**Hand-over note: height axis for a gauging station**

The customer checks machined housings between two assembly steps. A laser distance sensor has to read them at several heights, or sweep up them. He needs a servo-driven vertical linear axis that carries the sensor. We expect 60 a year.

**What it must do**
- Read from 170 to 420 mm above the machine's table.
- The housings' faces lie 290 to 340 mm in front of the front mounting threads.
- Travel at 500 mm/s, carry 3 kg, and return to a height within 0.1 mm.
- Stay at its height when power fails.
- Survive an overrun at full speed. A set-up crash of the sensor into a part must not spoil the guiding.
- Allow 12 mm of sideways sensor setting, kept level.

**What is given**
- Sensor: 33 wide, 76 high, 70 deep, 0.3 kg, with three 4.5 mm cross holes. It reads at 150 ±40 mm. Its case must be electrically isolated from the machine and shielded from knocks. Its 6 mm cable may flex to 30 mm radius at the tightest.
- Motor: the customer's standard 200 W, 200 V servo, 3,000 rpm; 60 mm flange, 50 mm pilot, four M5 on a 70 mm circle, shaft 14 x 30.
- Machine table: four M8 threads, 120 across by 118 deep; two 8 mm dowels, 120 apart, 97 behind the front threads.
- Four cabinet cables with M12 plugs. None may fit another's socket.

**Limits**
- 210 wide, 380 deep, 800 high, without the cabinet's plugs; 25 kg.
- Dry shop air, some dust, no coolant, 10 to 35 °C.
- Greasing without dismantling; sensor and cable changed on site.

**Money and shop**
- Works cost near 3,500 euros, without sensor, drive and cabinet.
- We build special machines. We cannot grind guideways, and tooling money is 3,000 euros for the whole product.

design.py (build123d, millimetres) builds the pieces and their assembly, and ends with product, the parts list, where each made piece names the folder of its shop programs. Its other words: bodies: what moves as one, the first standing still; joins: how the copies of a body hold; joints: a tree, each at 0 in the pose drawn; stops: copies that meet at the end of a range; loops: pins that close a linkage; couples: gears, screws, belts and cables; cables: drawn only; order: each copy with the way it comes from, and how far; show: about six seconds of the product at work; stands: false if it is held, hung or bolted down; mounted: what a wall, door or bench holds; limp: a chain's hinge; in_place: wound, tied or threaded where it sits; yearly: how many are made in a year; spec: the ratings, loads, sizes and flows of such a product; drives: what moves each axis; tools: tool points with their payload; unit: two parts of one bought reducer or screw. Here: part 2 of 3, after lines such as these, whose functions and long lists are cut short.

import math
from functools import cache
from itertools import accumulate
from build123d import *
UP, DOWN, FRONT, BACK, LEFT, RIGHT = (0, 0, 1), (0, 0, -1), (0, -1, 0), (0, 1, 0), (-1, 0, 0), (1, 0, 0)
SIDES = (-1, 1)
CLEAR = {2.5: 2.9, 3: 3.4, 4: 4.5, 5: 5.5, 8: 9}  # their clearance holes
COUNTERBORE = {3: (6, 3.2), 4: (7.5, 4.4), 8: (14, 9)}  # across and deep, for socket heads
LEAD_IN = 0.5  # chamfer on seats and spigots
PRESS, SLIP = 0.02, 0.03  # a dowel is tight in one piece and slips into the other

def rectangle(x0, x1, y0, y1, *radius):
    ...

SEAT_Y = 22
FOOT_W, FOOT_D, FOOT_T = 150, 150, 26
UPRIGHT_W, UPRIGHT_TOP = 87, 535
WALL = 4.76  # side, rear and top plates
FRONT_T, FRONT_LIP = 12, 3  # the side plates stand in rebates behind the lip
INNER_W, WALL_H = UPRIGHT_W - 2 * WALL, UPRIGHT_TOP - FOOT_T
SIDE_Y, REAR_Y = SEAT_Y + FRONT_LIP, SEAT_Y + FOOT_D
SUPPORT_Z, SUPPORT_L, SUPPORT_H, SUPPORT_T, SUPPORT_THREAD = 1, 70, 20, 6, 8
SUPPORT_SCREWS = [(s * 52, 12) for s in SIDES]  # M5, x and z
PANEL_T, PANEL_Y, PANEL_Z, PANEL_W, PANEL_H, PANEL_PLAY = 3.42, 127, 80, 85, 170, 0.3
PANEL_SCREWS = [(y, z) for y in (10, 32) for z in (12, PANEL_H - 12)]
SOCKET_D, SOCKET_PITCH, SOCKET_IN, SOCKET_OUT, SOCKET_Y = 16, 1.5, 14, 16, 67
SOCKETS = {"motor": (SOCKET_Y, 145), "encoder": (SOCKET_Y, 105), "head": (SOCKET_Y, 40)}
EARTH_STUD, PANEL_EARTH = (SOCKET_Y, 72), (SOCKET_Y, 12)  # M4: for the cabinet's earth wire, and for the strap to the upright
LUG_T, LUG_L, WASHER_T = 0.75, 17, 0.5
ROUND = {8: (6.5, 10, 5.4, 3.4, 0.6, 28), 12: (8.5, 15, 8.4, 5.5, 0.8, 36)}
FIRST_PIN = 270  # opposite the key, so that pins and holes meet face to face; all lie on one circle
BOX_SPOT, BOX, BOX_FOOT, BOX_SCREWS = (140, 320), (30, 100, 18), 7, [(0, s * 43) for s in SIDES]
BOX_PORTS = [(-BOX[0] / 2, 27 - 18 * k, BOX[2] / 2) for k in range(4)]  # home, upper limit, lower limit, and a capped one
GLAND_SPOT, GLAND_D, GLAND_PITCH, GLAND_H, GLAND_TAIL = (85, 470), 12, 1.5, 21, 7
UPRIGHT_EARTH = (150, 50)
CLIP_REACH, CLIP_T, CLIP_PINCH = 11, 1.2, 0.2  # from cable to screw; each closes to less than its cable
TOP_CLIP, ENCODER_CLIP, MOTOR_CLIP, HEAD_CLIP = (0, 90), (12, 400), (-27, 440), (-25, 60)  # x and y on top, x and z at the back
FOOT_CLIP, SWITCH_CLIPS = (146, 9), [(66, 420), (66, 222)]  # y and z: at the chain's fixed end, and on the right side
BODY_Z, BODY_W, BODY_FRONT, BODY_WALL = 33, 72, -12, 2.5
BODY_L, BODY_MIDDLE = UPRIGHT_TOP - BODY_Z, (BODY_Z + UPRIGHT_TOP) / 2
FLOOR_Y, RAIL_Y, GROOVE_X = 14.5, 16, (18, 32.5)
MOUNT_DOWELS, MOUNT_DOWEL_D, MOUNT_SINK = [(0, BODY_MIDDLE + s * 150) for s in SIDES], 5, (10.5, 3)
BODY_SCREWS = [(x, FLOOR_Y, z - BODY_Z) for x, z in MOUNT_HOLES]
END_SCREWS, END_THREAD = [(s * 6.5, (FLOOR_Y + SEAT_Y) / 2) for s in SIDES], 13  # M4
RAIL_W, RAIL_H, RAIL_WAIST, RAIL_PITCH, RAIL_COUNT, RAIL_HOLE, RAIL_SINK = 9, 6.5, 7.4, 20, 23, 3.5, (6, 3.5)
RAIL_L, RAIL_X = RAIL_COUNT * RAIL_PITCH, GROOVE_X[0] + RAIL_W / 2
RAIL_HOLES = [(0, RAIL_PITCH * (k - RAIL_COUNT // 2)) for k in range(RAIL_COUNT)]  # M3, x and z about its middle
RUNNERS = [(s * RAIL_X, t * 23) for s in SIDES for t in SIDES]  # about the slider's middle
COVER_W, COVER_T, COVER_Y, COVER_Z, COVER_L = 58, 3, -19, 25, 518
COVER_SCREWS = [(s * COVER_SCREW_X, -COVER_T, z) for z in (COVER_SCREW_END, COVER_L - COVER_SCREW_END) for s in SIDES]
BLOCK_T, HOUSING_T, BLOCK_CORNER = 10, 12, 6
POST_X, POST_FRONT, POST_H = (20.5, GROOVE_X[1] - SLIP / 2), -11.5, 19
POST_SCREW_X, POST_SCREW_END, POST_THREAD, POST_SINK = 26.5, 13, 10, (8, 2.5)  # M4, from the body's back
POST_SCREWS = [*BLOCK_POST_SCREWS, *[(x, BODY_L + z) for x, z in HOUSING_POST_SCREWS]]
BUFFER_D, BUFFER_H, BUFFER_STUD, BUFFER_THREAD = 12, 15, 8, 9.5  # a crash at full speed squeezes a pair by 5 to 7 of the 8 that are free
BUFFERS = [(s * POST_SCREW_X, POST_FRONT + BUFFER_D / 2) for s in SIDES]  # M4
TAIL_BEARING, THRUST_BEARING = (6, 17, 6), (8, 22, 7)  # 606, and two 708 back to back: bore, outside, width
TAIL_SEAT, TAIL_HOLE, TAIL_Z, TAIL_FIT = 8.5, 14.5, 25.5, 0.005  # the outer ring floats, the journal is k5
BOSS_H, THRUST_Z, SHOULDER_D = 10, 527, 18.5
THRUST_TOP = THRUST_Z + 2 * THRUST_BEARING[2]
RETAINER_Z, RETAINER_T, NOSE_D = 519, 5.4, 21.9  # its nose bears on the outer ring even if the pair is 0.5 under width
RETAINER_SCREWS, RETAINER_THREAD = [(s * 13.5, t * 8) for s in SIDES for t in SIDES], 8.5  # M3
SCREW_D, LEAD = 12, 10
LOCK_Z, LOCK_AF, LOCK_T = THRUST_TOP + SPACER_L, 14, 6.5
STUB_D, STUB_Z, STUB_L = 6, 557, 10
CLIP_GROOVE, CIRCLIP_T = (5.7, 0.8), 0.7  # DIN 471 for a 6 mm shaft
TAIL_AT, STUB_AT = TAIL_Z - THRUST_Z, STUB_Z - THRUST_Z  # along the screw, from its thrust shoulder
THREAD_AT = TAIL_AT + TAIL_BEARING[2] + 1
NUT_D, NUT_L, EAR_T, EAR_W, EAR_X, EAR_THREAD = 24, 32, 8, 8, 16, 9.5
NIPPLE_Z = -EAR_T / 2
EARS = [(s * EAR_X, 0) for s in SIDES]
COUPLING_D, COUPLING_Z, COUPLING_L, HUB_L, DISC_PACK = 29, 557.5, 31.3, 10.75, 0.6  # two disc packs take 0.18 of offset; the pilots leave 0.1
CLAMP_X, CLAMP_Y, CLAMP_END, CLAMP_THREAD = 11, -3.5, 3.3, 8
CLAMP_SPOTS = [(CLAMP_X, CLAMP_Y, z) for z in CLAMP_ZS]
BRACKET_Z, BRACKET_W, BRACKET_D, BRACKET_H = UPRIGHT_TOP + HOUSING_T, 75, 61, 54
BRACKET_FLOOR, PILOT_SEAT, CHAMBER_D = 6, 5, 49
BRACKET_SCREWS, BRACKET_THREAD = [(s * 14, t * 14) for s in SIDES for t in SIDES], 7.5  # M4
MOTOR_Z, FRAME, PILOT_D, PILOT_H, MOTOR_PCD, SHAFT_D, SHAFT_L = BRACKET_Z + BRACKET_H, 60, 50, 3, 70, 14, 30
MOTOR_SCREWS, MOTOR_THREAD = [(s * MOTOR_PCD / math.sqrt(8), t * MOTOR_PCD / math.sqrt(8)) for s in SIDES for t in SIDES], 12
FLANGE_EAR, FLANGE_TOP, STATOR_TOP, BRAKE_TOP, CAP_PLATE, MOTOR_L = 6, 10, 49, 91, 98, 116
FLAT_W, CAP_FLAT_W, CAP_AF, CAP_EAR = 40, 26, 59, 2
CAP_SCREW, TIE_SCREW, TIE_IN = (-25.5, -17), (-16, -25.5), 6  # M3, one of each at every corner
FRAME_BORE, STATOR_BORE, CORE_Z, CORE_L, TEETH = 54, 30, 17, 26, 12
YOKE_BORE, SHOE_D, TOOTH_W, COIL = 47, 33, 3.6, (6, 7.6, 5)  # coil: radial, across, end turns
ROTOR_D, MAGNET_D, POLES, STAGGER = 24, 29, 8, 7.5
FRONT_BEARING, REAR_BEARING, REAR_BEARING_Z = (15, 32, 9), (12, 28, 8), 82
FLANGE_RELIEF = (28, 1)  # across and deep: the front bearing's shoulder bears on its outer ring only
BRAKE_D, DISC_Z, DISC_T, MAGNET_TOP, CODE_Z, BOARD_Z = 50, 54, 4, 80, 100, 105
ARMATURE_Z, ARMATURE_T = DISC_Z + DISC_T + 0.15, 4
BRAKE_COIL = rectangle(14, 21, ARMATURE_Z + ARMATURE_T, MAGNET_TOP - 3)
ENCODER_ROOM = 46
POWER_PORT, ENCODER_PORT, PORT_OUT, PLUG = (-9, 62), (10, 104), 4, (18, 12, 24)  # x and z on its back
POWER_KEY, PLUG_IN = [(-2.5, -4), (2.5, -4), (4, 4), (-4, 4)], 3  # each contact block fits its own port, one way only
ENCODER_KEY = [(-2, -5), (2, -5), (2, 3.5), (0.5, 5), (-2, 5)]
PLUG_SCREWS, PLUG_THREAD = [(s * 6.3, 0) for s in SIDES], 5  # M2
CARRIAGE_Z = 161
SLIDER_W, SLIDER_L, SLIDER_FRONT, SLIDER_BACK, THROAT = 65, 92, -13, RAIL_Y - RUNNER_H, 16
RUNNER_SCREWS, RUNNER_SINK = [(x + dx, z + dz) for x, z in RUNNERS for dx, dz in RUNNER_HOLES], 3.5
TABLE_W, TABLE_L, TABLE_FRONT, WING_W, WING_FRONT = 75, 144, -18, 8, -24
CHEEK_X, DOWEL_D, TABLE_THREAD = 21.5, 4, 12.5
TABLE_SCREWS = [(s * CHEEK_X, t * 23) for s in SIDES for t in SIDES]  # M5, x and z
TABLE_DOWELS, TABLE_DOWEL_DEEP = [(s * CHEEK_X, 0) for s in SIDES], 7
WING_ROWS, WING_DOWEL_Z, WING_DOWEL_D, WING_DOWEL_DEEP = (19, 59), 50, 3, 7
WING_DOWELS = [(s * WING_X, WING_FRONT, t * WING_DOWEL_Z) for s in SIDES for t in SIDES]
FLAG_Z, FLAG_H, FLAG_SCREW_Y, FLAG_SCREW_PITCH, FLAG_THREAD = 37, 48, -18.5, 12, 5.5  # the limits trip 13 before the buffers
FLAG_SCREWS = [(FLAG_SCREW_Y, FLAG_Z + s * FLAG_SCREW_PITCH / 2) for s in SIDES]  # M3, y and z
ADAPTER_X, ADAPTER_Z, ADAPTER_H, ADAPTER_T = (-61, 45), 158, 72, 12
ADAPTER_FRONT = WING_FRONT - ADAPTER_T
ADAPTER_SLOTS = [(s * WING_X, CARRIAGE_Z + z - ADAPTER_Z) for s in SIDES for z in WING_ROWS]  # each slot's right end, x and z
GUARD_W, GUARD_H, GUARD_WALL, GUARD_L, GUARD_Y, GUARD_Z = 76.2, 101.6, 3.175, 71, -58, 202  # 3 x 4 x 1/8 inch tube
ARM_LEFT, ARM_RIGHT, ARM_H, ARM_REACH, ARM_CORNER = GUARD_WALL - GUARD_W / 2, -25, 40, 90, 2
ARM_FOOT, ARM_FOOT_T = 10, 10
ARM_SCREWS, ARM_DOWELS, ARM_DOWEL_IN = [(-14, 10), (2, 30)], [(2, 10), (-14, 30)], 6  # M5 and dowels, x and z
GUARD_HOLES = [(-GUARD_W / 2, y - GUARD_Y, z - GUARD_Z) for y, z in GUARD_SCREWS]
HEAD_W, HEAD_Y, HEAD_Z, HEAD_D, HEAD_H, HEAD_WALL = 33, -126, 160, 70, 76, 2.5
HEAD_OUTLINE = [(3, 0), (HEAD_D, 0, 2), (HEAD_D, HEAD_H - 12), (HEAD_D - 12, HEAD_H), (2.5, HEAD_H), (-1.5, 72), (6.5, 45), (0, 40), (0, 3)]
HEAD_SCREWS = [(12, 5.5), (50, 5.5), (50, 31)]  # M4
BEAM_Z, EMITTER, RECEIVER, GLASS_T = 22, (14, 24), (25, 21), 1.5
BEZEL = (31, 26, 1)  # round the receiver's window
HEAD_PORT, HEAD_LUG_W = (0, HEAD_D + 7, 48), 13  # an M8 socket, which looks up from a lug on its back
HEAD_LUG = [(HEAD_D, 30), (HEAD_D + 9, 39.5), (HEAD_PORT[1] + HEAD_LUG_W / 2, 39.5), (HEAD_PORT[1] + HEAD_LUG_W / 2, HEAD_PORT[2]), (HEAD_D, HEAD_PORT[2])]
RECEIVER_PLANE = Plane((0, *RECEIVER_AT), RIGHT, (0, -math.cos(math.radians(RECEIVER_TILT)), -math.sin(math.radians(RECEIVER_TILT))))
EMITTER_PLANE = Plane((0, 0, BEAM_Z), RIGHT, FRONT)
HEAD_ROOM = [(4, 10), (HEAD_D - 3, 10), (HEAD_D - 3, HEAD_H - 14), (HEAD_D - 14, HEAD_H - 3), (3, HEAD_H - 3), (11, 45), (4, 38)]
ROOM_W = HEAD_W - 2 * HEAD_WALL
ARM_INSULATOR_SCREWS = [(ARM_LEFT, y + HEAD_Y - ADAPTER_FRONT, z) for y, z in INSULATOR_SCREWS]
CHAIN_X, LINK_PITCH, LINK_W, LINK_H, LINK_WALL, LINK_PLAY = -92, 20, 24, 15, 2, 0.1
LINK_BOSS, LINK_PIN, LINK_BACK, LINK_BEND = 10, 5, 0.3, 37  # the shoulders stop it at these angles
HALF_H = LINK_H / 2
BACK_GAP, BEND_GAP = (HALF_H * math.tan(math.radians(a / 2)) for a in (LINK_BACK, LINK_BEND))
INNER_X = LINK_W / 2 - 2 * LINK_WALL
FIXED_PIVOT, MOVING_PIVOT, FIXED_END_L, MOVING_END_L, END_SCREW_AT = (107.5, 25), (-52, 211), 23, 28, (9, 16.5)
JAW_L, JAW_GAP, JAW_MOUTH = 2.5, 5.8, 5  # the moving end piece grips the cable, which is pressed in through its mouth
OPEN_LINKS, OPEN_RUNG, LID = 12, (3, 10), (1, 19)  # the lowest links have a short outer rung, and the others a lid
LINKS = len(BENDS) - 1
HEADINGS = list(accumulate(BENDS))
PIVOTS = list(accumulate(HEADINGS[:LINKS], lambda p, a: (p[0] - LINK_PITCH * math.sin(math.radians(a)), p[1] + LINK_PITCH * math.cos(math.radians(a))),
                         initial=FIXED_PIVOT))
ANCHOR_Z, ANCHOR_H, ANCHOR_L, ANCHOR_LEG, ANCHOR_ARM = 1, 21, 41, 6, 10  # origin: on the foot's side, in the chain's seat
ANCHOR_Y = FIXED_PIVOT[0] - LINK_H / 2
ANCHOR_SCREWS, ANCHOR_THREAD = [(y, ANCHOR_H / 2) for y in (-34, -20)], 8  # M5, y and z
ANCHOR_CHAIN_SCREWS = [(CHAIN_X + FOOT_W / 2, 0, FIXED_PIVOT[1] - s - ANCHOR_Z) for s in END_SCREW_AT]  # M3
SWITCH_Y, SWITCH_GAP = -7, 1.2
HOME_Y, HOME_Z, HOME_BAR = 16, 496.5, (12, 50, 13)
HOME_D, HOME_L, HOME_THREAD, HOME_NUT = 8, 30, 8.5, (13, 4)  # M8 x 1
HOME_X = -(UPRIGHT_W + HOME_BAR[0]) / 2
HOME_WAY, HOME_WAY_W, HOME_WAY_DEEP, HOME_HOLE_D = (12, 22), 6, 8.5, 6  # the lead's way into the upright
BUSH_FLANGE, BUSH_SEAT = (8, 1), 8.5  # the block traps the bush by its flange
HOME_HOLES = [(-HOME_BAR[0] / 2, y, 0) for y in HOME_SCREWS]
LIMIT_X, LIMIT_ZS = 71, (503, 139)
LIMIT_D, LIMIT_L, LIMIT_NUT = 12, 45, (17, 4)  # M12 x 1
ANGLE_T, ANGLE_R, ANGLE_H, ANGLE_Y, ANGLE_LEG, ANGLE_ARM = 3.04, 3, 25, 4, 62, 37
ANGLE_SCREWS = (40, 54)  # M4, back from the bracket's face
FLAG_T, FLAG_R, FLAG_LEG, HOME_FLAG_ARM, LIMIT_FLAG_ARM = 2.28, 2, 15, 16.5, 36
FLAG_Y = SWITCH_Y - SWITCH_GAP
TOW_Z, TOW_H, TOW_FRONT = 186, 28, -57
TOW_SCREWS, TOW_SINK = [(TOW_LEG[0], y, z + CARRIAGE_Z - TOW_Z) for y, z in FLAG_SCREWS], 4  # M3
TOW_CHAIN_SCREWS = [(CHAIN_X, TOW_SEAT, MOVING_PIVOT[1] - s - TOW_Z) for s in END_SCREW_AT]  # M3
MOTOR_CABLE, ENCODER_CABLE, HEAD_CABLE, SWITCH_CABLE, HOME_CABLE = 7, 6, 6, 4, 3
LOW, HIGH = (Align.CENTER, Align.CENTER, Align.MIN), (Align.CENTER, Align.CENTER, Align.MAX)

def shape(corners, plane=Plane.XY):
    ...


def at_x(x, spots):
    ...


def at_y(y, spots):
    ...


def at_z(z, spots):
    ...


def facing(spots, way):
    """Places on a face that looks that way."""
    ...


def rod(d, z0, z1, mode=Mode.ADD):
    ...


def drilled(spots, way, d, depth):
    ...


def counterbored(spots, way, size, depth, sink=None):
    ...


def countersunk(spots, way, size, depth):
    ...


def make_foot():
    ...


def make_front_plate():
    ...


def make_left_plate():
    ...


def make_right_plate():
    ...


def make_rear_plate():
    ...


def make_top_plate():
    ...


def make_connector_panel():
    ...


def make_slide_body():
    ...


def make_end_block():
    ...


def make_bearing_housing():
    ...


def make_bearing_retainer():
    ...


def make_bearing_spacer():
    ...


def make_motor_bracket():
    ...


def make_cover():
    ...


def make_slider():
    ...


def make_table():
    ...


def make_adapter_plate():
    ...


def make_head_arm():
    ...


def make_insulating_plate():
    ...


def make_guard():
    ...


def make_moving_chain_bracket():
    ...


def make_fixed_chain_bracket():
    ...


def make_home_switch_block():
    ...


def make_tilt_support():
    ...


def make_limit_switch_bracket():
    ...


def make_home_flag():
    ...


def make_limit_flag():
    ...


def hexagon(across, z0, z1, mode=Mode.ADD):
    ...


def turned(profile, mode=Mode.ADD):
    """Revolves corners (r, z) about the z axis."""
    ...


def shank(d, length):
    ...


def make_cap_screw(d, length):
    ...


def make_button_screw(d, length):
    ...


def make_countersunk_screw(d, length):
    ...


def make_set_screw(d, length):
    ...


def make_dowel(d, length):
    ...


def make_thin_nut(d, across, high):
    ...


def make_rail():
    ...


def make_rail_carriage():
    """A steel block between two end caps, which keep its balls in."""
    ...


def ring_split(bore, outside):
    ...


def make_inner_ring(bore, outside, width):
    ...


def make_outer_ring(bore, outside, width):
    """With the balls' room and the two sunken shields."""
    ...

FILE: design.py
def make_ball_screw():
    with BuildPart() as screw:
        rod(SCREW_D, THREAD_AT, 0)
        rod(ring_split(*TAIL_BEARING[:2]) - 0.5, THREAD_AT - 1, THREAD_AT)
        rod(TAIL_BEARING[0] + TAIL_FIT, TAIL_AT, THREAD_AT - 1)
        rod(CLIP_GROOVE[0], TAIL_AT - CLIP_GROOVE[1], TAIL_AT)
        rod(TAIL_BEARING[0], TAIL_AT - 2, TAIL_AT - CLIP_GROOVE[1])
        rod(THRUST_BEARING[0], 0, STUB_AT)
        rod(STUB_D, STUB_AT, STUB_AT + STUB_L)
        ends = screw.edges().filter_by(GeomType.CIRCLE).sort_by(Axis.Z)
        chamfer([ends[0], ends[-1]], 0.4)
    return screw.part


def make_ball_nut():
    with BuildPart() as nut:
        rod(NUT_D - 0.02, -EAR_T, NUT_L)
        chamfer(nut.faces().sort_by(Axis.Z)[-1].edges(), 0.8)
        with BuildSketch():
            SlotCenterToCenter(2 * EAR_X, EAR_W)
        extrude(amount=-EAR_T)
        rod(SCREW_D, -EAR_T, NUT_L, Mode.SUBTRACT)
        drilled(at_z(0, EARS), UP, CLEAR[4], EAR_T)
        drilled([(0, -NUT_D / 2, NIPPLE_Z)], FRONT, 4, 4.5)
        drilled([(0, -NUT_D / 2, NIPPLE_Z)], FRONT, 2, NUT_D / 2)
    return nut.part


def make_grease_nipple():
    with BuildPart() as nipple:
        turned([(0.6, -4), (2, -4), (2, 2), (1.3, 3), (2.2, 4.5), (1.4, 6), (0.6, 6)])
        hexagon(6, 0, 2)
        rod(1.2, -4, 6, Mode.SUBTRACT)
    return nipple.part


def make_circlip():
    inner = CLIP_GROOVE[0] / 2
    with BuildPart() as clip:
        with BuildSketch():
            with Locations((0, 0.25)):
                Circle(inner + 1.05)
            with Locations([(s * 1.95, -inner - 0.9) for s in SIDES]):
                Circle(1.2)
                Circle(0.6, mode=Mode.SUBTRACT)
            Circle(inner, mode=Mode.SUBTRACT)
            Rectangle(1.5, 3 * inner, align=(Align.CENTER, Align.MAX), mode=Mode.SUBTRACT)
        extrude(amount=CIRCLIP_T)
    return clip.part


def make_lock_nut():
    with BuildPart() as nut:
        add(make_thin_nut(THRUST_BEARING[0], LOCK_AF, LOCK_T))
        drilled([(0, -LOCK_AF / 2, LOCK_T / 2)], FRONT, 3, LOCK_AF / 2)
    return nut.part


def make_buffer():
    with BuildPart() as buffer:
        turned([*shank(4, BUFFER_STUD), (2, 0), (BUFFER_D / 2, 0), (BUFFER_D / 2, BUFFER_H, 1), (0, BUFFER_H)])
    return buffer.part


def make_coupling():
    r = COUPLING_D / 2
    with BuildPart() as coupling:
        for z in (0, COUPLING_L - HUB_L):  # two slit hubs
            rod(COUPLING_D, z, z + HUB_L)
            with Locations((r / 2, 0, z)):
                Box(r, 1, HUB_L, align=LOW, mode=Mode.SUBTRACT)
        rod(COUPLING_D, HUB_L + 3 * DISC_PACK, COUPLING_L - HUB_L - 3 * DISC_PACK)  # the spacer between them
        for z in (HUB_L, COUPLING_L - HUB_L - 3 * DISC_PACK):  # each disc pack is bolted to its hub and to the spacer in turn
            rod(COUPLING_D, z + DISC_PACK, z + 2 * DISC_PACK)
            for washer, start in ((z, 45), (z + 2 * DISC_PACK, 135)):
                with Locations((0, 0, washer)), PolarLocations(r - 3.5, 2, start):
                    Cylinder(2.5, DISC_PACK, align=LOW)
        rod(STUB_D, 0, HUB_L, Mode.SUBTRACT)
        rod(SHAFT_D + 0.5, HUB_L, COUPLING_L - HUB_L, Mode.SUBTRACT)
        rod(SHAFT_D, COUPLING_L - HUB_L, COUPLING_L, Mode.SUBTRACT)
        drilled(CLAMP_SPOTS, BACK, 5, r)
        drilled(CLAMP_SPOTS, FRONT, CLEAR[2.5], -CLAMP_Y)
        drilled(CLAMP_SPOTS, FRONT, 2.5, r)
    return coupling.part


# ---------------------------------------------------------------- bought: servo motor


def round_the_corners(spot):
    x, y = spot
    return [(x, y), (-y, x), (-x, -y), (y, -x)]


def frame_section(z):
    """Square, with the corners relieved for the mounting screws."""
    a, b = FLAT_W / 2, FRAME / 2
    quarters = zip(*(round_the_corners(c) for c in ((b, a), (a, a), (a, b))))
    return shape([(*c, r) for quarter in quarters for c, r in zip(quarter, (1, 4.8, 1))], Plane.XY.offset(z))


def port(x, z, key):
    """A keyed socket on the motor's back."""
    face = FRAME / 2 + PORT_OUT
    with Locations((x, face, z)):
        Box(PLUG[0], 2 * PORT_OUT + 4, 12, align=(Align.CENTER, Align.MAX, Align.CENTER))
    extrude(shape(key, Plane.XZ.offset(-face).shift_origin((x, face, z))), PLUG_IN, mode=Mode.SUBTRACT)
    drilled([(x + dx, face, z + dz) for dx, dz in PLUG_SCREWS], BACK, 2, PLUG_THREAD)


def make_motor_flange():
    with BuildPart() as flange:
        extrude(shape(rectangle(-FRAME / 2, FRAME / 2, -FRAME / 2, FRAME / 2, 5)), FLANGE_EAR)
        extrude(frame_section(FLANGE_EAR), FLANGE_TOP - FLANGE_EAR)
        rod(PILOT_D - SLIP, -PILOT_H, 0)
        chamfer(flange.faces().sort_by(Axis.Z)[0].edges(), LEAD_IN)
        rod(FRONT_BEARING[0] + 1, -PILOT_H, 0, Mode.SUBTRACT)
        rod(FRONT_BEARING[1], 0, FLANGE_TOP, Mode.SUBTRACT)
        drilled([(0, 0, 0)], UP, *FLANGE_RELIEF)
        drilled(at_z(FLANGE_EAR, MOTOR_SCREWS), UP, CLEAR[5], FLANGE_EAR)
        drilled(at_z(FLANGE_TOP, round_the_corners(TIE_SCREW)), UP, 3, TIE_IN)
    return flange.part


def make_motor_frame():
    with BuildPart() as frame:
        extrude(frame_section(FLANGE_TOP), STATOR_TOP - FLANGE_TOP)
        rod(FRAME_BORE, FLANGE_TOP, STATOR_TOP, Mode.SUBTRACT)
        drilled(at_z(STATOR_TOP, round_the_corners(TIE_SCREW)), UP, CLEAR[3], STATOR_TOP)
    return frame.part


def make_motor_stator():
    with BuildPart() as stator:
        with BuildSketch(Plane.XY.offset(CORE_Z)):
            Circle(FRAME_BORE / 2)
            Circle(YOKE_BORE / 2, mode=Mode.SUBTRACT)
            with PolarLocations((FRAME_BORE + STATOR_BORE) / 4 - 1, TEETH):
                Rectangle((FRAME_BORE - STATOR_BORE) / 2 - 1, TOOTH_W)
            with PolarLocations(SHOE_D / 2 - 1, TEETH):
                Rectangle(2, 6.4)
            Circle(STATOR_BORE / 2, mode=Mode.SUBTRACT)
        extrude(amount=CORE_L)
    return stator.part


def make_motor_winding():
    with BuildPart() as coil:
        with BuildSketch(Plane.YZ):
            RectangleRounded(COIL[1], CORE_L + 2 * COIL[2], 3)
            Rectangle(TOOTH_W, CORE_L, mode=Mode.SUBTRACT)
        extrude(amount=COIL[0])
    with BuildPart() as winding:
        with Locations((0, 0, CORE_Z + CORE_L / 2)), PolarLocations(SHOE_D / 2 + 0.3, TEETH):
            add(coil.part)
    return winding.part


def make_motor_rotor():
    with BuildPart() as rotor:
        rod(SHAFT_D, -SHAFT_L, -PILOT_H)
        chamfer(rotor.faces().sort_by(Axis.Z)[0].edges(), LEAD_IN)
        rod(FRONT_BEARING[0], -PILOT_H, FRONT_BEARING[2])
        rod(FRONT_BEARING[0] + 3, FRONT_BEARING[2], DISC_Z - 4)
        rod(ROTOR_D, CORE_Z, CORE_Z + CORE_L)
        rod(FRONT_BEARING[0], DISC_Z - 4, REAR_BEARING_Z)
        rod(REAR_BEARING[0], REAR_BEARING_Z, CODE_Z)
    return rotor.part


def make_motor_magnets():
    with BuildPart() as magnets:
        for row in (0, 1):
            with BuildSketch(Plane.XY.offset(CORE_Z + row * (CORE_L / 2 + 0.1))):
                with PolarLocations(ROTOR_D / 2, POLES, row * STAGGER):
                    Rectangle(5.2, 7.4)
                Circle(MAGNET_D / 2, mode=Mode.INTERSECT)
                Circle(ROTOR_D / 2, mode=Mode.SUBTRACT)
            extrude(amount=CORE_L / 2 - 0.1)
    return magnets.part


def make_brake_housing():
    with BuildPart() as housing:
        extrude(frame_section(STATOR_TOP), BRAKE_TOP - STATOR_TOP)
        port(*POWER_PORT, POWER_KEY)
        rod(BRAKE_D, STATOR_TOP, MAGNET_TOP, Mode.SUBTRACT)
        rod(REAR_BEARING[1], MAGNET_TOP, REAR_BEARING_Z + REAR_BEARING[2], Mode.SUBTRACT)
        rod(REAR_BEARING[1] - 4, MAGNET_TOP, BRAKE_TOP, Mode.SUBTRACT)
        drilled(at_z(BRAKE_TOP, round_the_corners(TIE_SCREW)), UP, CLEAR[3], BRAKE_TOP)
        drilled(at_z(BRAKE_TOP, round_the_corners(CAP_SCREW)), UP, 3, TIE_IN)
    return housing.part


def make_brake_magnet():
    """Coil body, and the counter plate on its ring."""
    with BuildPart() as magnet:
        rod(BRAKE_D, DISC_Z - 3, MAGNET_TOP)
        rod(FRONT_BEARING[0] + 6, DISC_Z - 3, MAGNET_TOP, Mode.SUBTRACT)
        rod(BRAKE_D - 5, DISC_Z - 0.15, ARMATURE_Z + ARMATURE_T, Mode.SUBTRACT)
        turned(BRAKE_COIL, Mode.SUBTRACT)
    return magnet.part


def make_brake_coil():
    with BuildPart() as coil:
        turned(BRAKE_COIL)
    return coil.part


def make_brake_armature():
    with BuildPart() as armature:
        rod(BRAKE_D - 5.2, ARMATURE_Z, ARMATURE_Z + ARMATURE_T)
        rod(FRONT_BEARING[0] + 6, ARMATURE_Z, ARMATURE_Z + ARMATURE_T, Mode.SUBTRACT)
    return armature.part


def make_brake_disc():
    with BuildPart() as disc:
        rod(BRAKE_D - 7, DISC_Z, DISC_Z + DISC_T)
        rod(FRONT_BEARING[0], DISC_Z, DISC_Z + DISC_T, Mode.SUBTRACT)
    return disc.part


def make_code_disc():
    with BuildPart() as disc:
        rod(36, CODE_Z, CODE_Z + 1)
        rod(REAR_BEARING[0] + 4, CODE_Z - 5, CODE_Z)
        rod(REAR_BEARING[0], CODE_Z - 5, CODE_Z, Mode.SUBTRACT)
    return disc.part


def make_encoder_board():
    with BuildPart() as board:
        rod(ENCODER_ROOM - 2, BOARD_Z, BOARD_Z + 1.6)
        with Locations((0, 0, BRAKE_TOP)), PolarLocations(20.3, 3, 30):  # posts
            Cylinder(1.5, BOARD_Z - BRAKE_TOP, align=LOW)
        with Locations((0, 14, BOARD_Z)):  # read head
            Box(8, 6, 3, align=HIGH)
        with Locations((-6, -4, BOARD_Z + 1.6), (8, 6, BOARD_Z + 1.6)):
            Box(10, 10, 1.5, align=LOW)
    return board.part


def make_encoder_cap():
    a, b = CAP_FLAT_W / 2, CAP_AF / 2
    with BuildPart() as cap:
        extrude(shape([(*c, 3) for pair in zip(round_the_corners((b, a)), round_the_corners((a, b))) for c in pair], Plane.XY.offset(BRAKE_TOP)),
                MOTOR_L - BRAKE_TOP)
        fillet(cap.faces().sort_by(Axis.Z)[-1].edges(), 1)
        extrude(frame_section(CAP_PLATE - CAP_EAR), CAP_EAR)  # a thin flange, which stands out as ears at the corners
        with Locations(at_z(BRAKE_TOP, round_the_corners(CAP_SCREW))):  # lugs
            Cylinder(3, CAP_PLATE - BRAKE_TOP, align=LOW)
        drilled(at_z(CAP_PLATE, round_the_corners(CAP_SCREW)), UP, CLEAR[3], CAP_PLATE - BRAKE_TOP)
        port(*ENCODER_PORT, ENCODER_KEY)
        drilled(at_z(MOTOR_L, round_the_corners(CAP_SCREW)), UP, 7, MOTOR_L - CAP_PLATE)
        drilled(at_z(MOTOR_L, round_the_corners(TIE_SCREW)), UP, 6, MOTOR_L - BRAKE_TOP)
        rod(ENCODER_ROOM, BRAKE_TOP, MOTOR_L - 2.5, Mode.SUBTRACT)
    return cap.part


def make_motor_bolts():
    """The cap's screws and the tie bolts."""
    with BuildPart() as bolts:
        for spot, tip, seat_z, top in ((CAP_SCREW, BRAKE_TOP - TIE_IN + 1, CAP_PLATE, CAP_PLATE + 3),
                                       (TIE_SCREW, FLANGE_TOP - TIE_IN + 1, BRAKE_TOP, BRAKE_TOP + 5)):
            with Locations(at_z(seat_z, round_the_corners(spot))):
                Cylinder(1.5, seat_z - tip, align=HIGH)
                Cylinder(2.3, top - seat_z, align=LOW)
            with Locations(at_z(top, round_the_corners(spot))):
                Box(3, 0.7, 1.2, align=HIGH, mode=Mode.SUBTRACT)
                Box(0.7, 3, 1.2, align=HIGH, mode=Mode.SUBTRACT)
    return bolts.part


def cable_plug(key, cable):
    """Sits on a port; the cable leaves downward."""
    with BuildPart() as plug:
        extrude(shape(rectangle(-PLUG[0] / 2, PLUG[0] / 2, 0, PLUG[1], 2), Plane.XY.offset(8)), -PLUG[2])
        extrude(shape(key, Plane.XZ), PLUG_IN)
        drilled(at_y(PLUG[1], PLUG_SCREWS), BACK, 2.4, PLUG[1])
        drilled([(0, PLUG[1] / 2, 8 - PLUG[2])], DOWN, cable + 0.2, 8)
    return plug.part


def make_motor_plug():
    return cable_plug(POWER_KEY, MOTOR_CABLE)


def make_encoder_plug():
    return cable_plug(ENCODER_KEY, ENCODER_CABLE)


# ---------------------------------------------------------------- bought: laser head


def make_head_case():
    with BuildPart() as case:
        extrude(shape(HEAD_OUTLINE, Plane.YZ), HEAD_W / 2, both=True)
        with BuildSketch(RECEIVER_PLANE):
            RectangleRounded(*BEZEL[:2], 2)
        extrude(amount=BEZEL[2])
        extrude(shape(HEAD_LUG, Plane.YZ), HEAD_LUG_W / 2, both=True)
        round_port(Pos(HEAD_PORT), 8, 8)
        extrude(shape(HEAD_ROOM, Plane.YZ), ROOM_W / 2, both=True, mode=Mode.SUBTRACT)
        with Locations(facing(at_x(0, HEAD_SCREWS[2:]), RIGHT)):  # a sealed post round the upper screw
            Cylinder(4, HEAD_W)
        drilled(at_x(HEAD_W / 2, HEAD_SCREWS), RIGHT, CLEAR[4], HEAD_W)
        for plane, size, aperture in ((RECEIVER_PLANE, RECEIVER, 16), (EMITTER_PLANE, EMITTER, 6)):
            with Locations(plane):
                Box(*size, 2 * GLASS_T, mode=Mode.SUBTRACT)
                Cylinder(aperture / 2, 6, align=HIGH, mode=Mode.SUBTRACT)
    return case.part


def window(plane, size):
    with BuildPart() as glass:
        with Locations(plane):
            Box(*size, GLASS_T, align=HIGH)
    return glass.part


def make_receiver_window():
    return window(RECEIVER_PLANE, RECEIVER)


def make_emitter_window():
    return window(EMITTER_PLANE, EMITTER)


def make_laser_module():
    """Diode and collimator in their barrel, on a cross mount."""
    with BuildPart() as module:
        with Locations(EMITTER_PLANE.offset(-6)):
            Cylinder(5, 26, align=HIGH)
            Cylinder(2.5, 3, align=HIGH, mode=Mode.SUBTRACT)
        with Locations(EMITTER_PLANE.offset(-14)):
            Box(ROOM_W, 14, 8, align=HIGH)
    return module.part


def make_receiver_lens():
    with BuildPart() as lens:
        with Locations(RECEIVER_PLANE.offset(-8)):
            Cylinder(8, 16, align=HIGH)
            Cylinder(6.5, 1.5, align=HIGH, mode=Mode.SUBTRACT)
        with Locations(RECEIVER_PLANE.offset(-10)):
            Box(ROOM_W, 10, 6, align=HIGH)
    return lens.part


def make_head_boards():
    """The line imager behind the lens, and the processing board on the wall."""
    with BuildPart() as boards:
        with Locations((0, 48, 62)):
            Box(ROOM_W, 1.6, 18)
        with Locations((0, 46.2, 65)):
            Box(6, 2, 10)
        with Locations((0, HEAD_D - 9, 34)):
            Box(ROOM_W, 1.6, 44)
        with Locations([(0, HEAD_D - 7.4, z) for z in (22, 42)]):
            Box(14, 1.6, 14)
    return boards.part


# ---------------------------------------------------------------- bought: energy chain


def cheek(z0, z1, x, thickness, boss, socket, pivots):
    """One layer of a side wall: a round boss at one pivot, a socket at the other, shoulders at both."""
    low = [(-HALF_H, z0 + BEND_GAP), (0, z0), (HALF_H, z0 + BACK_GAP)] if z0 in pivots else [(-HALF_H, z0), (HALF_H, z0)]
    high = [(HALF_H, z1 - BACK_GAP), (0, z1), (-HALF_H, z1 - BEND_GAP)] if z1 in pivots else [(HALF_H, z1), (-HALF_H, z1)]
    with BuildSketch(Plane.YZ.offset(x)) as layer:
        Polygon(*low, *high, align=None)
        if boss in pivots:
            with Locations((0, boss)):
                Circle(LINK_BOSS / 2)
        if socket in pivots:
            with Locations((0, socket)):
                Circle(LINK_BOSS / 2 + LINK_PLAY, mode=Mode.SUBTRACT)
    extrude(layer.sketch, thickness)


def chain_walls(z0, z1, pivots):
    """Pins stand out at the far pivot, and eyes take them at the near one."""
    with BuildPart() as wall:
        cheek(z0, z1, INNER_X, LINK_WALL, z1, z0, pivots)
        cheek(z0, z1, INNER_X + LINK_WALL, LINK_WALL, z0, z1, pivots)
        if z0 in pivots:
            drilled([(INNER_X + LINK_WALL + LINK_PLAY, 0, z0)], RIGHT, LINK_BOSS + 2 * LINK_PLAY, LINK_PLAY)
            drilled([(LINK_W / 2, 0, z0)], RIGHT, LINK_PIN + LINK_PLAY, LINK_WALL)
        if z1 in pivots:
            with Locations(facing([(INNER_X, 0, z1)], RIGHT)):
                Cylinder(LINK_PIN / 2, 2 * LINK_WALL, align=LOW)
        mirror(about=Plane.YZ)
    add(wall.part)


def rung(side, z0, z1):
    with Locations((0, side * (HALF_H - LINK_WALL / 2), z0)):
        Box(2 * INNER_X, LINK_WALL, z1 - z0, align=LOW)


def chain_link(outer):
    with BuildPart() as link:
        chain_walls(0, LINK_PITCH, (0, LINK_PITCH))
        rung(-1, 8, 15)
        rung(1, *outer)
        with Locations((0, HALF_H, 0)):  # the outer side is split, to press the cable in
            Box(0.8, 2 * LINK_WALL, LINK_PITCH, align=LOW, mode=Mode.SUBTRACT)
    return link.part


def make_chain_link():
    return chain_link(OPEN_RUNG)


def make_covered_chain_link():
    return chain_link(LID)


def make_fixed_chain_end():
    with BuildPart() as end:
        chain_walls(-FIXED_END_L, 0, (0,))
        rung(-1, -FIXED_END_L, -5)
        countersunk([(0, LINK_WALL - HALF_H, -s) for s in END_SCREW_AT], BACK, 3, LINK_WALL)
    return end.part


def make_moving_chain_end():
    with BuildPart() as end:
        chain_walls(0, MOVING_END_L, (0,))
        rung(-1, 5, MOVING_END_L)
        rung(1, 2, MOVING_END_L)
        with Locations((0, 0, MOVING_END_L)), GridLocations(INNER_X + JAW_GAP / 2, 0, 2, 1):  # jaws
            Box(INNER_X - JAW_GAP / 2, LINK_H, JAW_L, align=HIGH)
        with Locations((0, HALF_H, 0)):
            Box(JAW_MOUTH, 2 * LINK_WALL, MOVING_END_L, align=LOW, mode=Mode.SUBTRACT)
        countersunk([(0, LINK_WALL - HALF_H, s) for s in END_SCREW_AT], BACK, 3, LINK_WALL)
        drilled([(0, HALF_H, s) for s in END_SCREW_AT], BACK, 7, LINK_WALL)
    return end.part


# ---------------------------------------------------------------- bought: electrics


def make_proximity_switch(d, length, lead):
    """Its sensing face lies on z = 0 and looks up."""
    with BuildPart() as switch:
        turned([(lead / 2 + 0.1, -length), (d / 2 - 0.8, -length), (d / 2, 0.8 - length), (d / 2, -3),
                (d / 2 - 0.6, -2.4), (d / 2 - 0.6, 0, 0.5), (0, 0), (0, 3 - length), (lead / 2 + 0.1, 3 - length)])
    return switch.part


def round_port(place, size, pins):
    """A female connector in a face: a thread round a contact insert with its keyway."""
    reach, _, insert, circle, pin, _ = ROUND[size]
    with Locations(place):
        Cylinder(size / 2, reach + 0.5, align=HIGH, mode=Mode.SUBTRACT)
        with Locations((0, 0, -0.5)):
            Cylinder(insert / 2, reach, align=HIGH)
        with Locations((0, insert / 2, 0)):
            Box(0.9, 1, reach + 0.5, align=HIGH, mode=Mode.SUBTRACT)
        with PolarLocations(circle / 2, pins, FIRST_PIN):
            Cylinder(pin / 2, reach, align=HIGH, mode=Mode.SUBTRACT)


def round_nose(place, size, pins):
    """A male connector's threaded shroud, with its key and pins; it stands on a face."""
    reach, _, insert, circle, pin, _ = ROUND[size]
    with Locations(place):
        Cylinder(size / 2, reach, align=LOW)
        Cylinder(insert / 2 + 0.1, reach, align=LOW, mode=Mode.SUBTRACT)
        with Locations((0, insert / 2, 0)):
            Box(0.7, 0.8, reach, align=LOW)
        with PolarLocations(circle / 2, pins, FIRST_PIN):
            Cylinder(pin / 2, reach - 1.5, align=LOW)


def make_socket(pins):
    """M12 feed-through, its flange on the panel's outside at z = 0. The cabinet's side has the pins, so a pulled plug shows nothing live."""
    neck = SOCKET_OUT - ROUND[12][0]
    with BuildPart() as socket:
        turned([(0, -SOCKET_IN), (SOCKET_D / 2 - LEAD_IN, -SOCKET_IN), (SOCKET_D / 2, LEAD_IN - SOCKET_IN), (SOCKET_D / 2, 0), (0, 0)])
        hexagon(19, 0, 4)
        rod(12, 0, neck)
        round_nose(Pos(0, 0, neck), 12, pins)
        round_port(Pos(0, 0, -SOCKET_IN) * Rot(0, 180, 0), 12, pins)
    return socket.part


def make_round_plug(size, pins, cable):
    """Its ring bears on the socket at z = 0. The threaded ring turns on the keyed body"""
    reach, ring, *_, length = ROUND[size]
    with BuildPart() as plug:
        turned([(0, 0), (ring / 2, 0), (ring / 2, reach), (ring / 2 - 1, reach), (ring / 2 - 1, reach + 1), (ring / 2, reach + 1),
                (ring / 2, 0.7 * length), (cable / 2 + 1, length), (cable / 2 + 0.1, length), (cable / 2 + 0.1, length - 8), (0, length - 8)])
        with PolarLocations(ring / 2, 16):  # the ring's grip
            Box(0.6, 0.6, reach, align=LOW, mode=Mode.SUBTRACT)
        round_nose(Rot(0, 180, 0), size, pins)
    return plug.part


def make_switch_box():
    """Four M8 ports in its side, and the M12 inlet for the cabinet's cable on its top."""
    with BuildPart() as box:
        with BuildSketch():
            RectangleRounded(*BOX[:2], 4)
        extrude(amount=BOX[2])
        fillet(box.edges().group_by(Axis.Z)[-1], 1.5)
        counterbored(at_z(BOX[2], BOX_SCREWS), UP, 4, BOX[2], BOX[2] - BOX_FOOT)
        for place in facing(BOX_PORTS[:-1], LEFT):
            round_port(place, 8, 3)
        with Locations(facing(BOX_PORTS[-1:], LEFT)):
            Cylinder(ROUND[8][1] / 2, 4, align=LOW)
        rod(15, BOX[2], BOX[2] + 4)
        round_nose(Pos(0, 0, BOX[2] + 4), 12, 8)
    return box.part


def make_cable_gland():
    with BuildPart() as gland:
        turned([(0, -GLAND_TAIL), (GLAND_D / 2, -GLAND_TAIL), (GLAND_D / 2, 0), (7.2, 0), (7.2, GLAND_H, 3), (0, GLAND_H)])
        hexagon(15, 0, 5)
        hexagon(15, 6, 13.5)
        rod(HOME_CABLE + 0.2, -GLAND_TAIL, GLAND_H, Mode.SUBTRACT)
    return gland.part


def make_cable_bush():
    with BuildPart() as bush:
        rod(HOME_HOLE_D + 0.2, -WALL, 0)
        chamfer(bush.faces().sort_by(Axis.Z)[0].edges(), LEAD_IN)
        rod(BUSH_FLANGE[0], 0, BUSH_FLANGE[1])
        rod(HOME_CABLE + 0.6, -WALL, BUSH_FLANGE[1], Mode.SUBTRACT)
    return bush.part


def make_p_clip(cable):
    """The cable runs along y, the screw stands at +x."""
    r = cable / 2
    with BuildPart() as clip:
        with BuildSketch(Plane.XZ):
            with Locations((0, r + CLIP_T)):
                Circle(r + CLIP_T)
            Rectangle(CLIP_REACH + 5, 2 * CLIP_T, align=(Align.MIN, Align.MIN))
            with Locations((0, r + CLIP_T)):
                Circle(r - CLIP_PINCH / 2, mode=Mode.SUBTRACT)
        extrude(amount=5, both=True)
        drilled([(CLIP_REACH, 0, 2 * CLIP_T)], UP, CLEAR[4], 2 * CLIP_T)
    return clip.part


def make_toothed_washer():
    with BuildPart() as washer:
        with BuildSketch():
            Circle(4)
            with PolarLocations(4, 11):
                Rectangle(1.8, 0.4, mode=Mode.SUBTRACT)
            Circle(2.15, mode=Mode.SUBTRACT)
        extrude(amount=WASHER_T)
    return washer.part


def make_ring_terminal():
    with BuildPart() as lug:
        with BuildSketch():
            Circle(4)
            Rectangle(8, 2.8, align=(Align.MIN, Align.CENTER))
            Circle(2.15, mode=Mode.SUBTRACT)
        extrude(amount=LUG_T)
        with BuildSketch(Plane.YZ.offset(7)):
            with Locations((0, 2.15)):
                Circle(2.15)
                Circle(1.2, mode=Mode.SUBTRACT)
        extrude(amount=LUG_L - 7)
    return lug.part


# ---------------------------------------------------------------- places

FOOT_AT, BODY_AT, HOUSING_AT = Pos(0, SEAT_Y, 0), Pos(0, 0, BODY_Z), Pos(0, 0, UPRIGHT_TOP)
RETAINER_AT, BRACKET_AT, MOTOR_AT, COUPLING_AT = Pos(0, 0, RETAINER_Z), Pos(0, 0, BRACKET_Z), Pos(0, 0, MOTOR_Z), Pos(0, 0, COUPLING_Z)
COVER_AT, CARRIAGE_AT, NUT_AT = Pos(0, COVER_Y, COVER_Z), Pos(0, 0, CARRIAGE_Z), Pos(0, 0, CARRIAGE_Z - SLIDER_L / 2)
RAILS_AT = [Pos(s * RAIL_X, RAIL_Y, BODY_MIDDLE) for s in SIDES]
ADAPTER_AT, ARM_AT, HEAD_AT = Pos(0, WING_FRONT, ADAPTER_Z), Pos(0, ADAPTER_FRONT, ADAPTER_Z), Pos(0, HEAD_Y, HEAD_Z)
GUARD_AT, HOME_AT = Pos(0, GUARD_Y, GUARD_Z), Pos(HOME_X, HOME_Y, HOME_Z)
TOW_AT, ANCHOR_AT = Pos(0, 0, TOW_Z), Pos(-FOOT_W / 2, ANCHOR_Y, ANCHOR_Z)
SUPPORT_AT = Pos(0, SEAT_Y, SUPPORT_Z)
ANGLES_AT = [Pos(UPRIGHT_W / 2, ANGLE_Y, z) for z in LIMIT_ZS]
PANEL_AT, BOX_AT, GLAND_AT = (Plane((UPRIGHT_W / 2, *spot), BACK, RIGHT).location for spot in ((PANEL_Y, PANEL_Z), BOX_SPOT, GLAND_SPOT))
SOCKETS_AT = {name: PANEL_AT * Pos(*spot, PANEL_T) for name, spot in SOCKETS.items()}
PANEL_PLUGS_AT = {name: at * Pos(0, 0, -SOCKET_IN) * Rot(0, 180, 0) for name, at in SOCKETS_AT.items()}
HEAD_PLUG_AT, SWITCH_PLUGS_AT = HEAD_AT * Pos(HEAD_PORT), [BOX_AT * at for at in facing(BOX_PORTS[:-1], LEFT)]
LINKS_AT = [Pos(CHAIN_X, y, z) * Rot(a, 0, 0) for (y, z), a in zip(PIVOTS[:LINKS], HEADINGS)]
FIXED_END_AT, MOVING_END_AT = Pos(CHAIN_X, *FIXED_PIVOT), Pos(CHAIN_X, *MOVING_PIVOT) * Rot(180, 0, 0)
TOP_CLIP_AT, FOOT_CLIP_AT = Pos(*TOP_CLIP, UPRIGHT_TOP), Plane((-FOOT_W / 2, *FOOT_CLIP), UP, LEFT).location
ENCODER_CLIP_AT, MOTOR_CLIP_AT, HEAD_CLIP_AT = (Plane((x, REAR_Y, z), RIGHT, BACK).location for x, z in (ENCODER_CLIP, MOTOR_CLIP, HEAD_CLIP))
SWITCH_CLIPS_AT = [Plane((UPRIGHT_W / 2, *spot), FRONT, RIGHT).location for spot in SWITCH_CLIPS]
CLIPS_AT = [TOP_CLIP_AT, ENCODER_CLIP_AT, HEAD_CLIP_AT, FOOT_CLIP_AT]
STUD_AT = PANEL_AT * Pos(*EARTH_STUD, PANEL_T + WASHER_T)

EARTHS_AT = [PANEL_AT * Pos(*PANEL_EARTH, PANEL_T + WASHER_T) * Rot(0, 0, -90), Plane((UPRIGHT_W / 2 + WASHER_T, *UPRIGHT_EARTH), BACK, RIGHT).location]
PLUGS_AT = [MOTOR_AT * Pos(x, FRAME / 2 + PORT_OUT, z) for x, z in (POWER_PORT, ENCODER_PORT)]


def fitted(place, spots, way, sink=0.0):
    """Places of screws or pins at those spots of a piece, sunk so far into its face."""
    return [place * spot * Pos(0, 0, -sink) for spot in facing(spots, way)]


if __name__ == "__main__":
    rail, runner, buffer, angle = make_rail(), make_rail_carriage(), make_buffer(), make_limit_switch_bracket()
    link, covered_link, limit_switch = make_chain_link(), make_covered_chain_link(), make_proximity_switch(LIMIT_D, LIMIT_L, SWITCH_CABLE)
    clip, switch_clip, switch_plug = make_p_clip(ENCODER_CABLE), make_p_clip(SWITCH_CABLE), make_round_plug(8, 3, SWITCH_CABLE)
    washer, lug = make_toothed_washer(), make_ring_terminal()
    m4_sink = COUNTERBORE[4][1]
    assembly = Compound(children=[
        FOOT_AT * make_foot(),  # Foot-1
        FOOT_AT * make_front_plate(),  # Front plate-1
        Plane((-UPRIGHT_W / 2, SIDE_Y, FOOT_T), BACK, RIGHT).location * make_left_plate(),  # Left plate-1
        Plane((INNER_W / 2, SIDE_Y, FOOT_T), BACK, RIGHT).location * make_right_plate(),  # Right plate-1
        Plane((0, REAR_Y, FOOT_T), RIGHT, FRONT).location * make_rear_plate(),  # Rear plate-1
        Pos(0, SEAT_Y + FRONT_T, UPRIGHT_TOP - WALL) * make_top_plate(),  # Top plate-1
        *[at * make_dowel(MOUNT_DOWEL_D, 16) for at in fitted(FOOT_AT, at_y(0, MOUNT_DOWELS), FRONT, 11)],  # Seat dowel
        SUPPORT_AT * make_tilt_support(),  # Tilt support-1
        *[at * make_button_screw(5, 12) for at in fitted(SUPPORT_AT, at_y(-SUPPORT_T, SUPPORT_SCREWS), FRONT)],  # Tilt support screw
        BODY_AT * make_slide_body(),  # Slide body-1
        *[at * rail for at in RAILS_AT],  # Rail
        *[at * make_cap_screw(3, 8) for rail_at in RAILS_AT for at in fitted(rail_at, at_y(-RAIL_H, RAIL_HOLES), FRONT, RAIL_SINK[1])],  # Rail screw
        *[at * make_button_screw(5, 12) for at in fitted(BODY_AT, BODY_SCREWS, FRONT, MOUNT_SINK[1])],  # Body screw
        BODY_AT * make_end_block(),  # End block-1
        HOUSING_AT * make_bearing_housing(),  # Bearing housing-1
        *[at * make_cap_screw(4, 16) for at in fitted(BODY_AT, at_z(-BLOCK_T, END_SCREWS), DOWN, m4_sink)
          + fitted(HOUSING_AT, at_z(HOUSING_T, END_SCREWS), UP, m4_sink)],  # End screw
        *[at * make_button_screw(4, 12) for at in fitted(BODY_AT, at_y(SEAT_Y, POST_SCREWS), BACK, POST_SINK[1])],  # Post screw
        RETAINER_AT * make_bearing_retainer(),  # Bearing retainer-1
        *[at * make_cap_screw(3, 10) for at in fitted(RETAINER_AT, at_z(0, RETAINER_SCREWS), DOWN, COUNTERBORE[3][1])],  # Retainer screw
        *[at * buffer for at in fitted(BODY_AT, at_z(POST_H, BUFFERS), UP) + fitted(HOUSING_AT, at_z(-POST_H, BUFFERS), DOWN)],  # Buffer
        *[Pos(0, 0, THRUST_Z + k * THRUST_BEARING[2]) * make_outer_ring(*THRUST_BEARING) for k in (0, 1)],  # Thrust bearing outer ring
        *[Pos(0, 0, THRUST_Z + k * THRUST_BEARING[2]) * make_inner_ring(*THRUST_BEARING) for k in (0, 1)],  # Thrust bearing inner ring
        Pos(0, 0, TAIL_Z) * make_outer_ring(*TAIL_BEARING),  # Tail bearing outer ring-1
        Pos(0, 0, TAIL_Z) * make_inner_ring(*TAIL_BEARING),  # Tail bearing inner ring-1
        Pos(0, 0, TAIL_Z - CIRCLIP_T) * make_circlip(),  # Circlip-1
        Pos(0, 0, THRUST_Z) * make_ball_screw(),  # Ball screw-1
        Pos(0, 0, THRUST_TOP) * make_bearing_spacer(),  # Bearing spacer-1
        Pos(0, 0, LOCK_Z) * make_lock_nut(),  # Lock nut-1
        facing([(0, -LOCK_AF / 2, LOCK_Z + LOCK_T / 2)], FRONT)[0] * make_set_screw(3, 3),  # Set screw-1
        COUPLING_AT * make_coupling(),  # Coupling-1
        *[at * make_cap_screw(2.5, 10) for at in fitted(COUPLING_AT, CLAMP_SPOTS, FRONT)],  # Clamp screw
        BRACKET_AT * make_motor_bracket(),  # Motor bracket-1
        *[at * make_cap_screw(4, 12) for at in fitted(BRACKET_AT, at_z(BRACKET_FLOOR, BRACKET_SCREWS), UP)],  # Bracket screw
        MOTOR_AT * make_motor_flange(),  # Motor flange-1
        MOTOR_AT * make_motor_frame(),  # Motor frame-1
        MOTOR_AT * make_motor_stator(),  # Motor stator-1
        MOTOR_AT * make_motor_winding(),  # Motor winding-1
        MOTOR_AT * make_motor_rotor(),  # Motor rotor-1
        MOTOR_AT * make_motor_magnets(),  # Motor magnets-1
        MOTOR_AT * make_outer_ring(*FRONT_BEARING),  # Motor front bearing outer ring-1
        MOTOR_AT * make_inner_ring(*FRONT_BEARING),  # Motor front bearing inner ring-1
        MOTOR_AT * Pos(0, 0, REAR_BEARING_Z) * make_outer_ring(*REAR_BEARING),  # Motor rear bearing outer ring-1
        MOTOR_AT * Pos(0, 0, REAR_BEARING_Z) * make_inner_ring(*REAR_BEARING),  # Motor rear bearing inner ring-1
        MOTOR_AT * make_brake_housing(),  # Brake housing-1
        MOTOR_AT * make_brake_magnet(),  # Brake magnet-1
        MOTOR_AT * make_brake_coil(),  # Brake coil-1
        MOTOR_AT * make_brake_armature(),  # Brake armature-1
        MOTOR_AT * make_brake_disc(),  # Brake disc-1
        MOTOR_AT * make_code_disc(),  # Encoder disc-1
        MOTOR_AT * make_encoder_board(),  # Encoder board-1
        MOTOR_AT * make_encoder_cap(),  # Encoder cap-1
        MOTOR_AT * make_motor_bolts(),  # Motor bolts-1
        PLUGS_AT[0] * make_motor_plug(),  # Motor plug-1
        PLUGS_AT[1] * make_encoder_plug(),  # Encoder plug-1
        *[at * make_cap_screw(2, 16) for plug_at in PLUGS_AT for at in fitted(plug_at, at_y(PLUG[1], PLUG_SCREWS), BACK)],  # Plug screw
        *[at * make_cap_screw(5, 16) for at in fitted(MOTOR_AT, at_z(FLANGE_EAR, MOTOR_SCREWS), UP)],  # Motor screw
        COVER_AT * make_cover(),  # Cover-1
        *[at * make_button_screw(3, 8) for at in fitted(COVER_AT, COVER_SCREWS, FRONT)],  # Cover screw
        CARRIAGE_AT * make_slider(),  # Slider-1
        *[CARRIAGE_AT * Pos(x, RAIL_Y, z) * runner for x, z in RUNNERS],  # Rail carriage
        *[at * make_cap_screw(3, 18) for at in fitted(CARRIAGE_AT, at_y(SLIDER_FRONT, RUNNER_SCREWS), FRONT, RUNNER_SINK)],  # Carriage screw
        NUT_AT * make_ball_nut(),  # Ball nut-1
        *[at * make_cap_screw(4, 16) for at in fitted(NUT_AT, at_z(-EAR_T, EARS), DOWN)],  # Ball nut screw
        fitted(NUT_AT, [(0, -NUT_D / 2, NIPPLE_Z)], FRONT)[0] * make_grease_nipple(),  # Grease nipple-1
        CARRIAGE_AT * make_table(),  # Table-1
        *[at * make_dowel(DOWEL_D, 12) for at in fitted(CARRIAGE_AT, at_y(SLIDER_FRONT, TABLE_DOWELS), FRONT, TABLE_DOWEL_DEEP)
          + fitted(ARM_AT, at_y(0, ARM_DOWELS), FRONT, ARM_DOWEL_IN)],  # Dowel
        *[at * make_countersunk_screw(5, 16) for at in fitted(CARRIAGE_AT, at_y(TABLE_FRONT, TABLE_SCREWS), FRONT)],  # Table screw
        Pos(-TABLE_W / 2, FLAG_Y, CARRIAGE_Z + FLAG_Z) * Rot(0, 0, 180) * make_home_flag(),  # Home flag-1
        Pos(TABLE_W / 2, FLAG_Y, CARRIAGE_Z + FLAG_Z) * Rot(180, 0, 0) * make_limit_flag(),  # Limit flag-1
        *[at * make_button_screw(3, 6) for at in fitted(CARRIAGE_AT, at_x(TABLE_W / 2 + FLAG_T, FLAG_SCREWS), RIGHT)],  # Flag screw
        *[at * make_dowel(WING_DOWEL_D, 10) for at in fitted(CARRIAGE_AT, [spot for spot in WING_DOWELS if spot[2] > 0], FRONT, WING_DOWEL_DEEP)],  # Wing dowel
        ADAPTER_AT * make_adapter_plate(),  # Adapter plate-1
        *[at * make_cap_screw(4, 16) for at in fitted(ADAPTER_AT, at_y(-ADAPTER_T, ADAPTER_SLOTS), FRONT, m4_sink)],  # Adapter screw
        ARM_AT * make_head_arm(),  # Head arm-1
        *[at * make_cap_screw(5, 20) for at in fitted(ARM_AT, at_y(-ARM_FOOT_T, ARM_SCREWS), FRONT)],  # Arm screw
        Plane((ARM_RIGHT, HEAD_Y, ADAPTER_Z), BACK, RIGHT).location * make_insulating_plate(),  # Insulating plate-1
        *[at * make_countersunk_screw(4, 16) for at in fitted(ARM_AT, ARM_INSULATOR_SCREWS, LEFT)],  # Insulator screw
        HEAD_AT * make_head_case(),  # Laser head case-1
        HEAD_AT * make_receiver_window(),  # Receiver window-1
        HEAD_AT * make_emitter_window(),  # Emitter window-1
        HEAD_AT * make_laser_module(),  # Laser module-1
        HEAD_AT * make_receiver_lens(),  # Receiver lens-1
        HEAD_AT * make_head_boards(),  # Head boards-1
        *[at * make_cap_screw(4, 40) for at in fitted(HEAD_AT, at_x(HEAD_W / 2, HEAD_SCREWS), RIGHT)],  # Head screw
        HEAD_PLUG_AT * make_round_plug(8, 8, HEAD_CABLE),  # Head plug-1
        GUARD_AT * make_guard(),  # Guard-1
        *[at * make_countersunk_screw(4, 12) for at in fitted(GUARD_AT, GUARD_HOLES, LEFT)],  # Guard screw
        TOW_AT * make_moving_chain_bracket(),  # Moving chain bracket-1
        *[at * make_cap_screw(3, 35) for at in fitted(TOW_AT, TOW_SCREWS, LEFT, TOW_SINK)],  # Moving bracket screw
        ANCHOR_AT * make_fixed_chain_bracket(),  # Fixed chain bracket-1
        *[at * make_button_screw(5, 12) for at in fitted(ANCHOR_AT, at_x(-ANCHOR_LEG, ANCHOR_SCREWS), LEFT)],  # Fixed bracket screw
        FIXED_END_AT * make_fixed_chain_end(),  # Fixed chain end-1
        *[at * link for at in LINKS_AT[:OPEN_LINKS]],  # Chain link
        *[at * covered_link for at in LINKS_AT[OPEN_LINKS:]],  # Covered chain link
        MOVING_END_AT * make_moving_chain_end(),  # Moving chain end-1
        *[at * make_countersunk_screw(3, 8) for at in fitted(ANCHOR_AT, ANCHOR_CHAIN_SCREWS, BACK, -LINK_WALL)
          + fitted(TOW_AT, TOW_CHAIN_SCREWS, FRONT, -LINK_WALL)],  # Chain screw
        facing([(-UPRIGHT_W / 2, HOME_Y + HOME_WAY[1], HOME_Z)], LEFT)[0] * make_cable_bush(),  # Cable bush-1
        HOME_AT * make_home_switch_block(),  # Home switch block-1
        *[at * make_cap_screw(4, 12) for at in fitted(HOME_AT, HOME_HOLES, LEFT, m4_sink)],  # Block screw
        facing([(HOME_X, SWITCH_Y, HOME_Z)], FRONT)[0] * make_proximity_switch(HOME_D, HOME_L, HOME_CABLE),  # Home switch-1
        facing([(HOME_X, HOME_Y, HOME_Z)], FRONT)[0] * make_thin_nut(HOME_D, *HOME_NUT),  # Home switch nut-1
        *[at * angle for at in ANGLES_AT],  # Limit switch bracket
        *[at * make_button_screw(4, 8) for bracket in ANGLES_AT
          for at in fitted(bracket, [(ANGLE_T, y, 0) for y in ANGLE_SCREWS], RIGHT)],  # Switch bracket screw
        *[at * limit_switch for at in facing([(LIMIT_X, SWITCH_Y, z) for z in LIMIT_ZS], FRONT)],  # Limit switch
        *[at * make_thin_nut(LIMIT_D, *LIMIT_NUT)
          for at in facing([(LIMIT_X, y, z) for y in (ANGLE_Y + ANGLE_T + LIMIT_NUT[1], ANGLE_Y) for z in LIMIT_ZS], FRONT)],  # Limit switch nut
        GLAND_AT * make_cable_gland(),  # Cable gland-1
        BOX_AT * make_switch_box(),  # Switch box-1
        *[at * make_cap_screw(4, 12) for at in fitted(BOX_AT, at_z(BOX_FOOT, BOX_SCREWS), UP)],  # Box screw
        *[at * switch_plug for at in SWITCH_PLUGS_AT],  # Switch plug
        PANEL_AT * make_connector_panel(),  # Connector panel-1
        *[at * make_button_screw(4, 8) for at in fitted(PANEL_AT, at_z(PANEL_T, PANEL_SCREWS), UP)],  # Panel screw
        SOCKETS_AT["motor"] * make_socket(6),  # Motor socket-1
        SOCKETS_AT["encoder"] * make_socket(17),  # Encoder socket-1
        SOCKETS_AT["head"] * make_socket(12),  # Head socket-1
        *[at * make_thin_nut(SOCKET_D, 19, 2.8) for at in fitted(PANEL_AT, at_z(0, SOCKETS.values()), DOWN)],  # Socket nut
        PANEL_PLUGS_AT["motor"] * make_round_plug(12, 6, MOTOR_CABLE),  # Motor panel plug-1
        PANEL_PLUGS_AT["encoder"] * make_round_plug(12, 17, ENCODER_CABLE),  # Encoder panel plug-1
        PANEL_PLUGS_AT["head"] * make_round_plug(12, 12, HEAD_CABLE),  # Head panel plug-1
        *[at * Pos(0, 0, -WASHER_T) * washer for at in (*EARTHS_AT, STUD_AT)],  # Toothed washer
        *[at * lug for at in EARTHS_AT],  # Earth lug
        *[at * Pos(0, 0, LUG_T) * make_button_screw(4, 8) for at in EARTHS_AT],  # Earth screw
        fitted(PANEL_AT, at_z(0, [EARTH_STUD]), DOWN)[0] * make_button_screw(4, 12),  # Earth stud-1
        STUD_AT * make_thin_nut(4, 7, 3.2),  # Earth nut-1
        *[at * clip for at in CLIPS_AT],  # Cable clip
        MOTOR_CLIP_AT * make_p_clip(MOTOR_CABLE),  # Motor cable clip-1
        *[at * switch_clip for at in SWITCH_CLIPS_AT],  # Switch cable clip
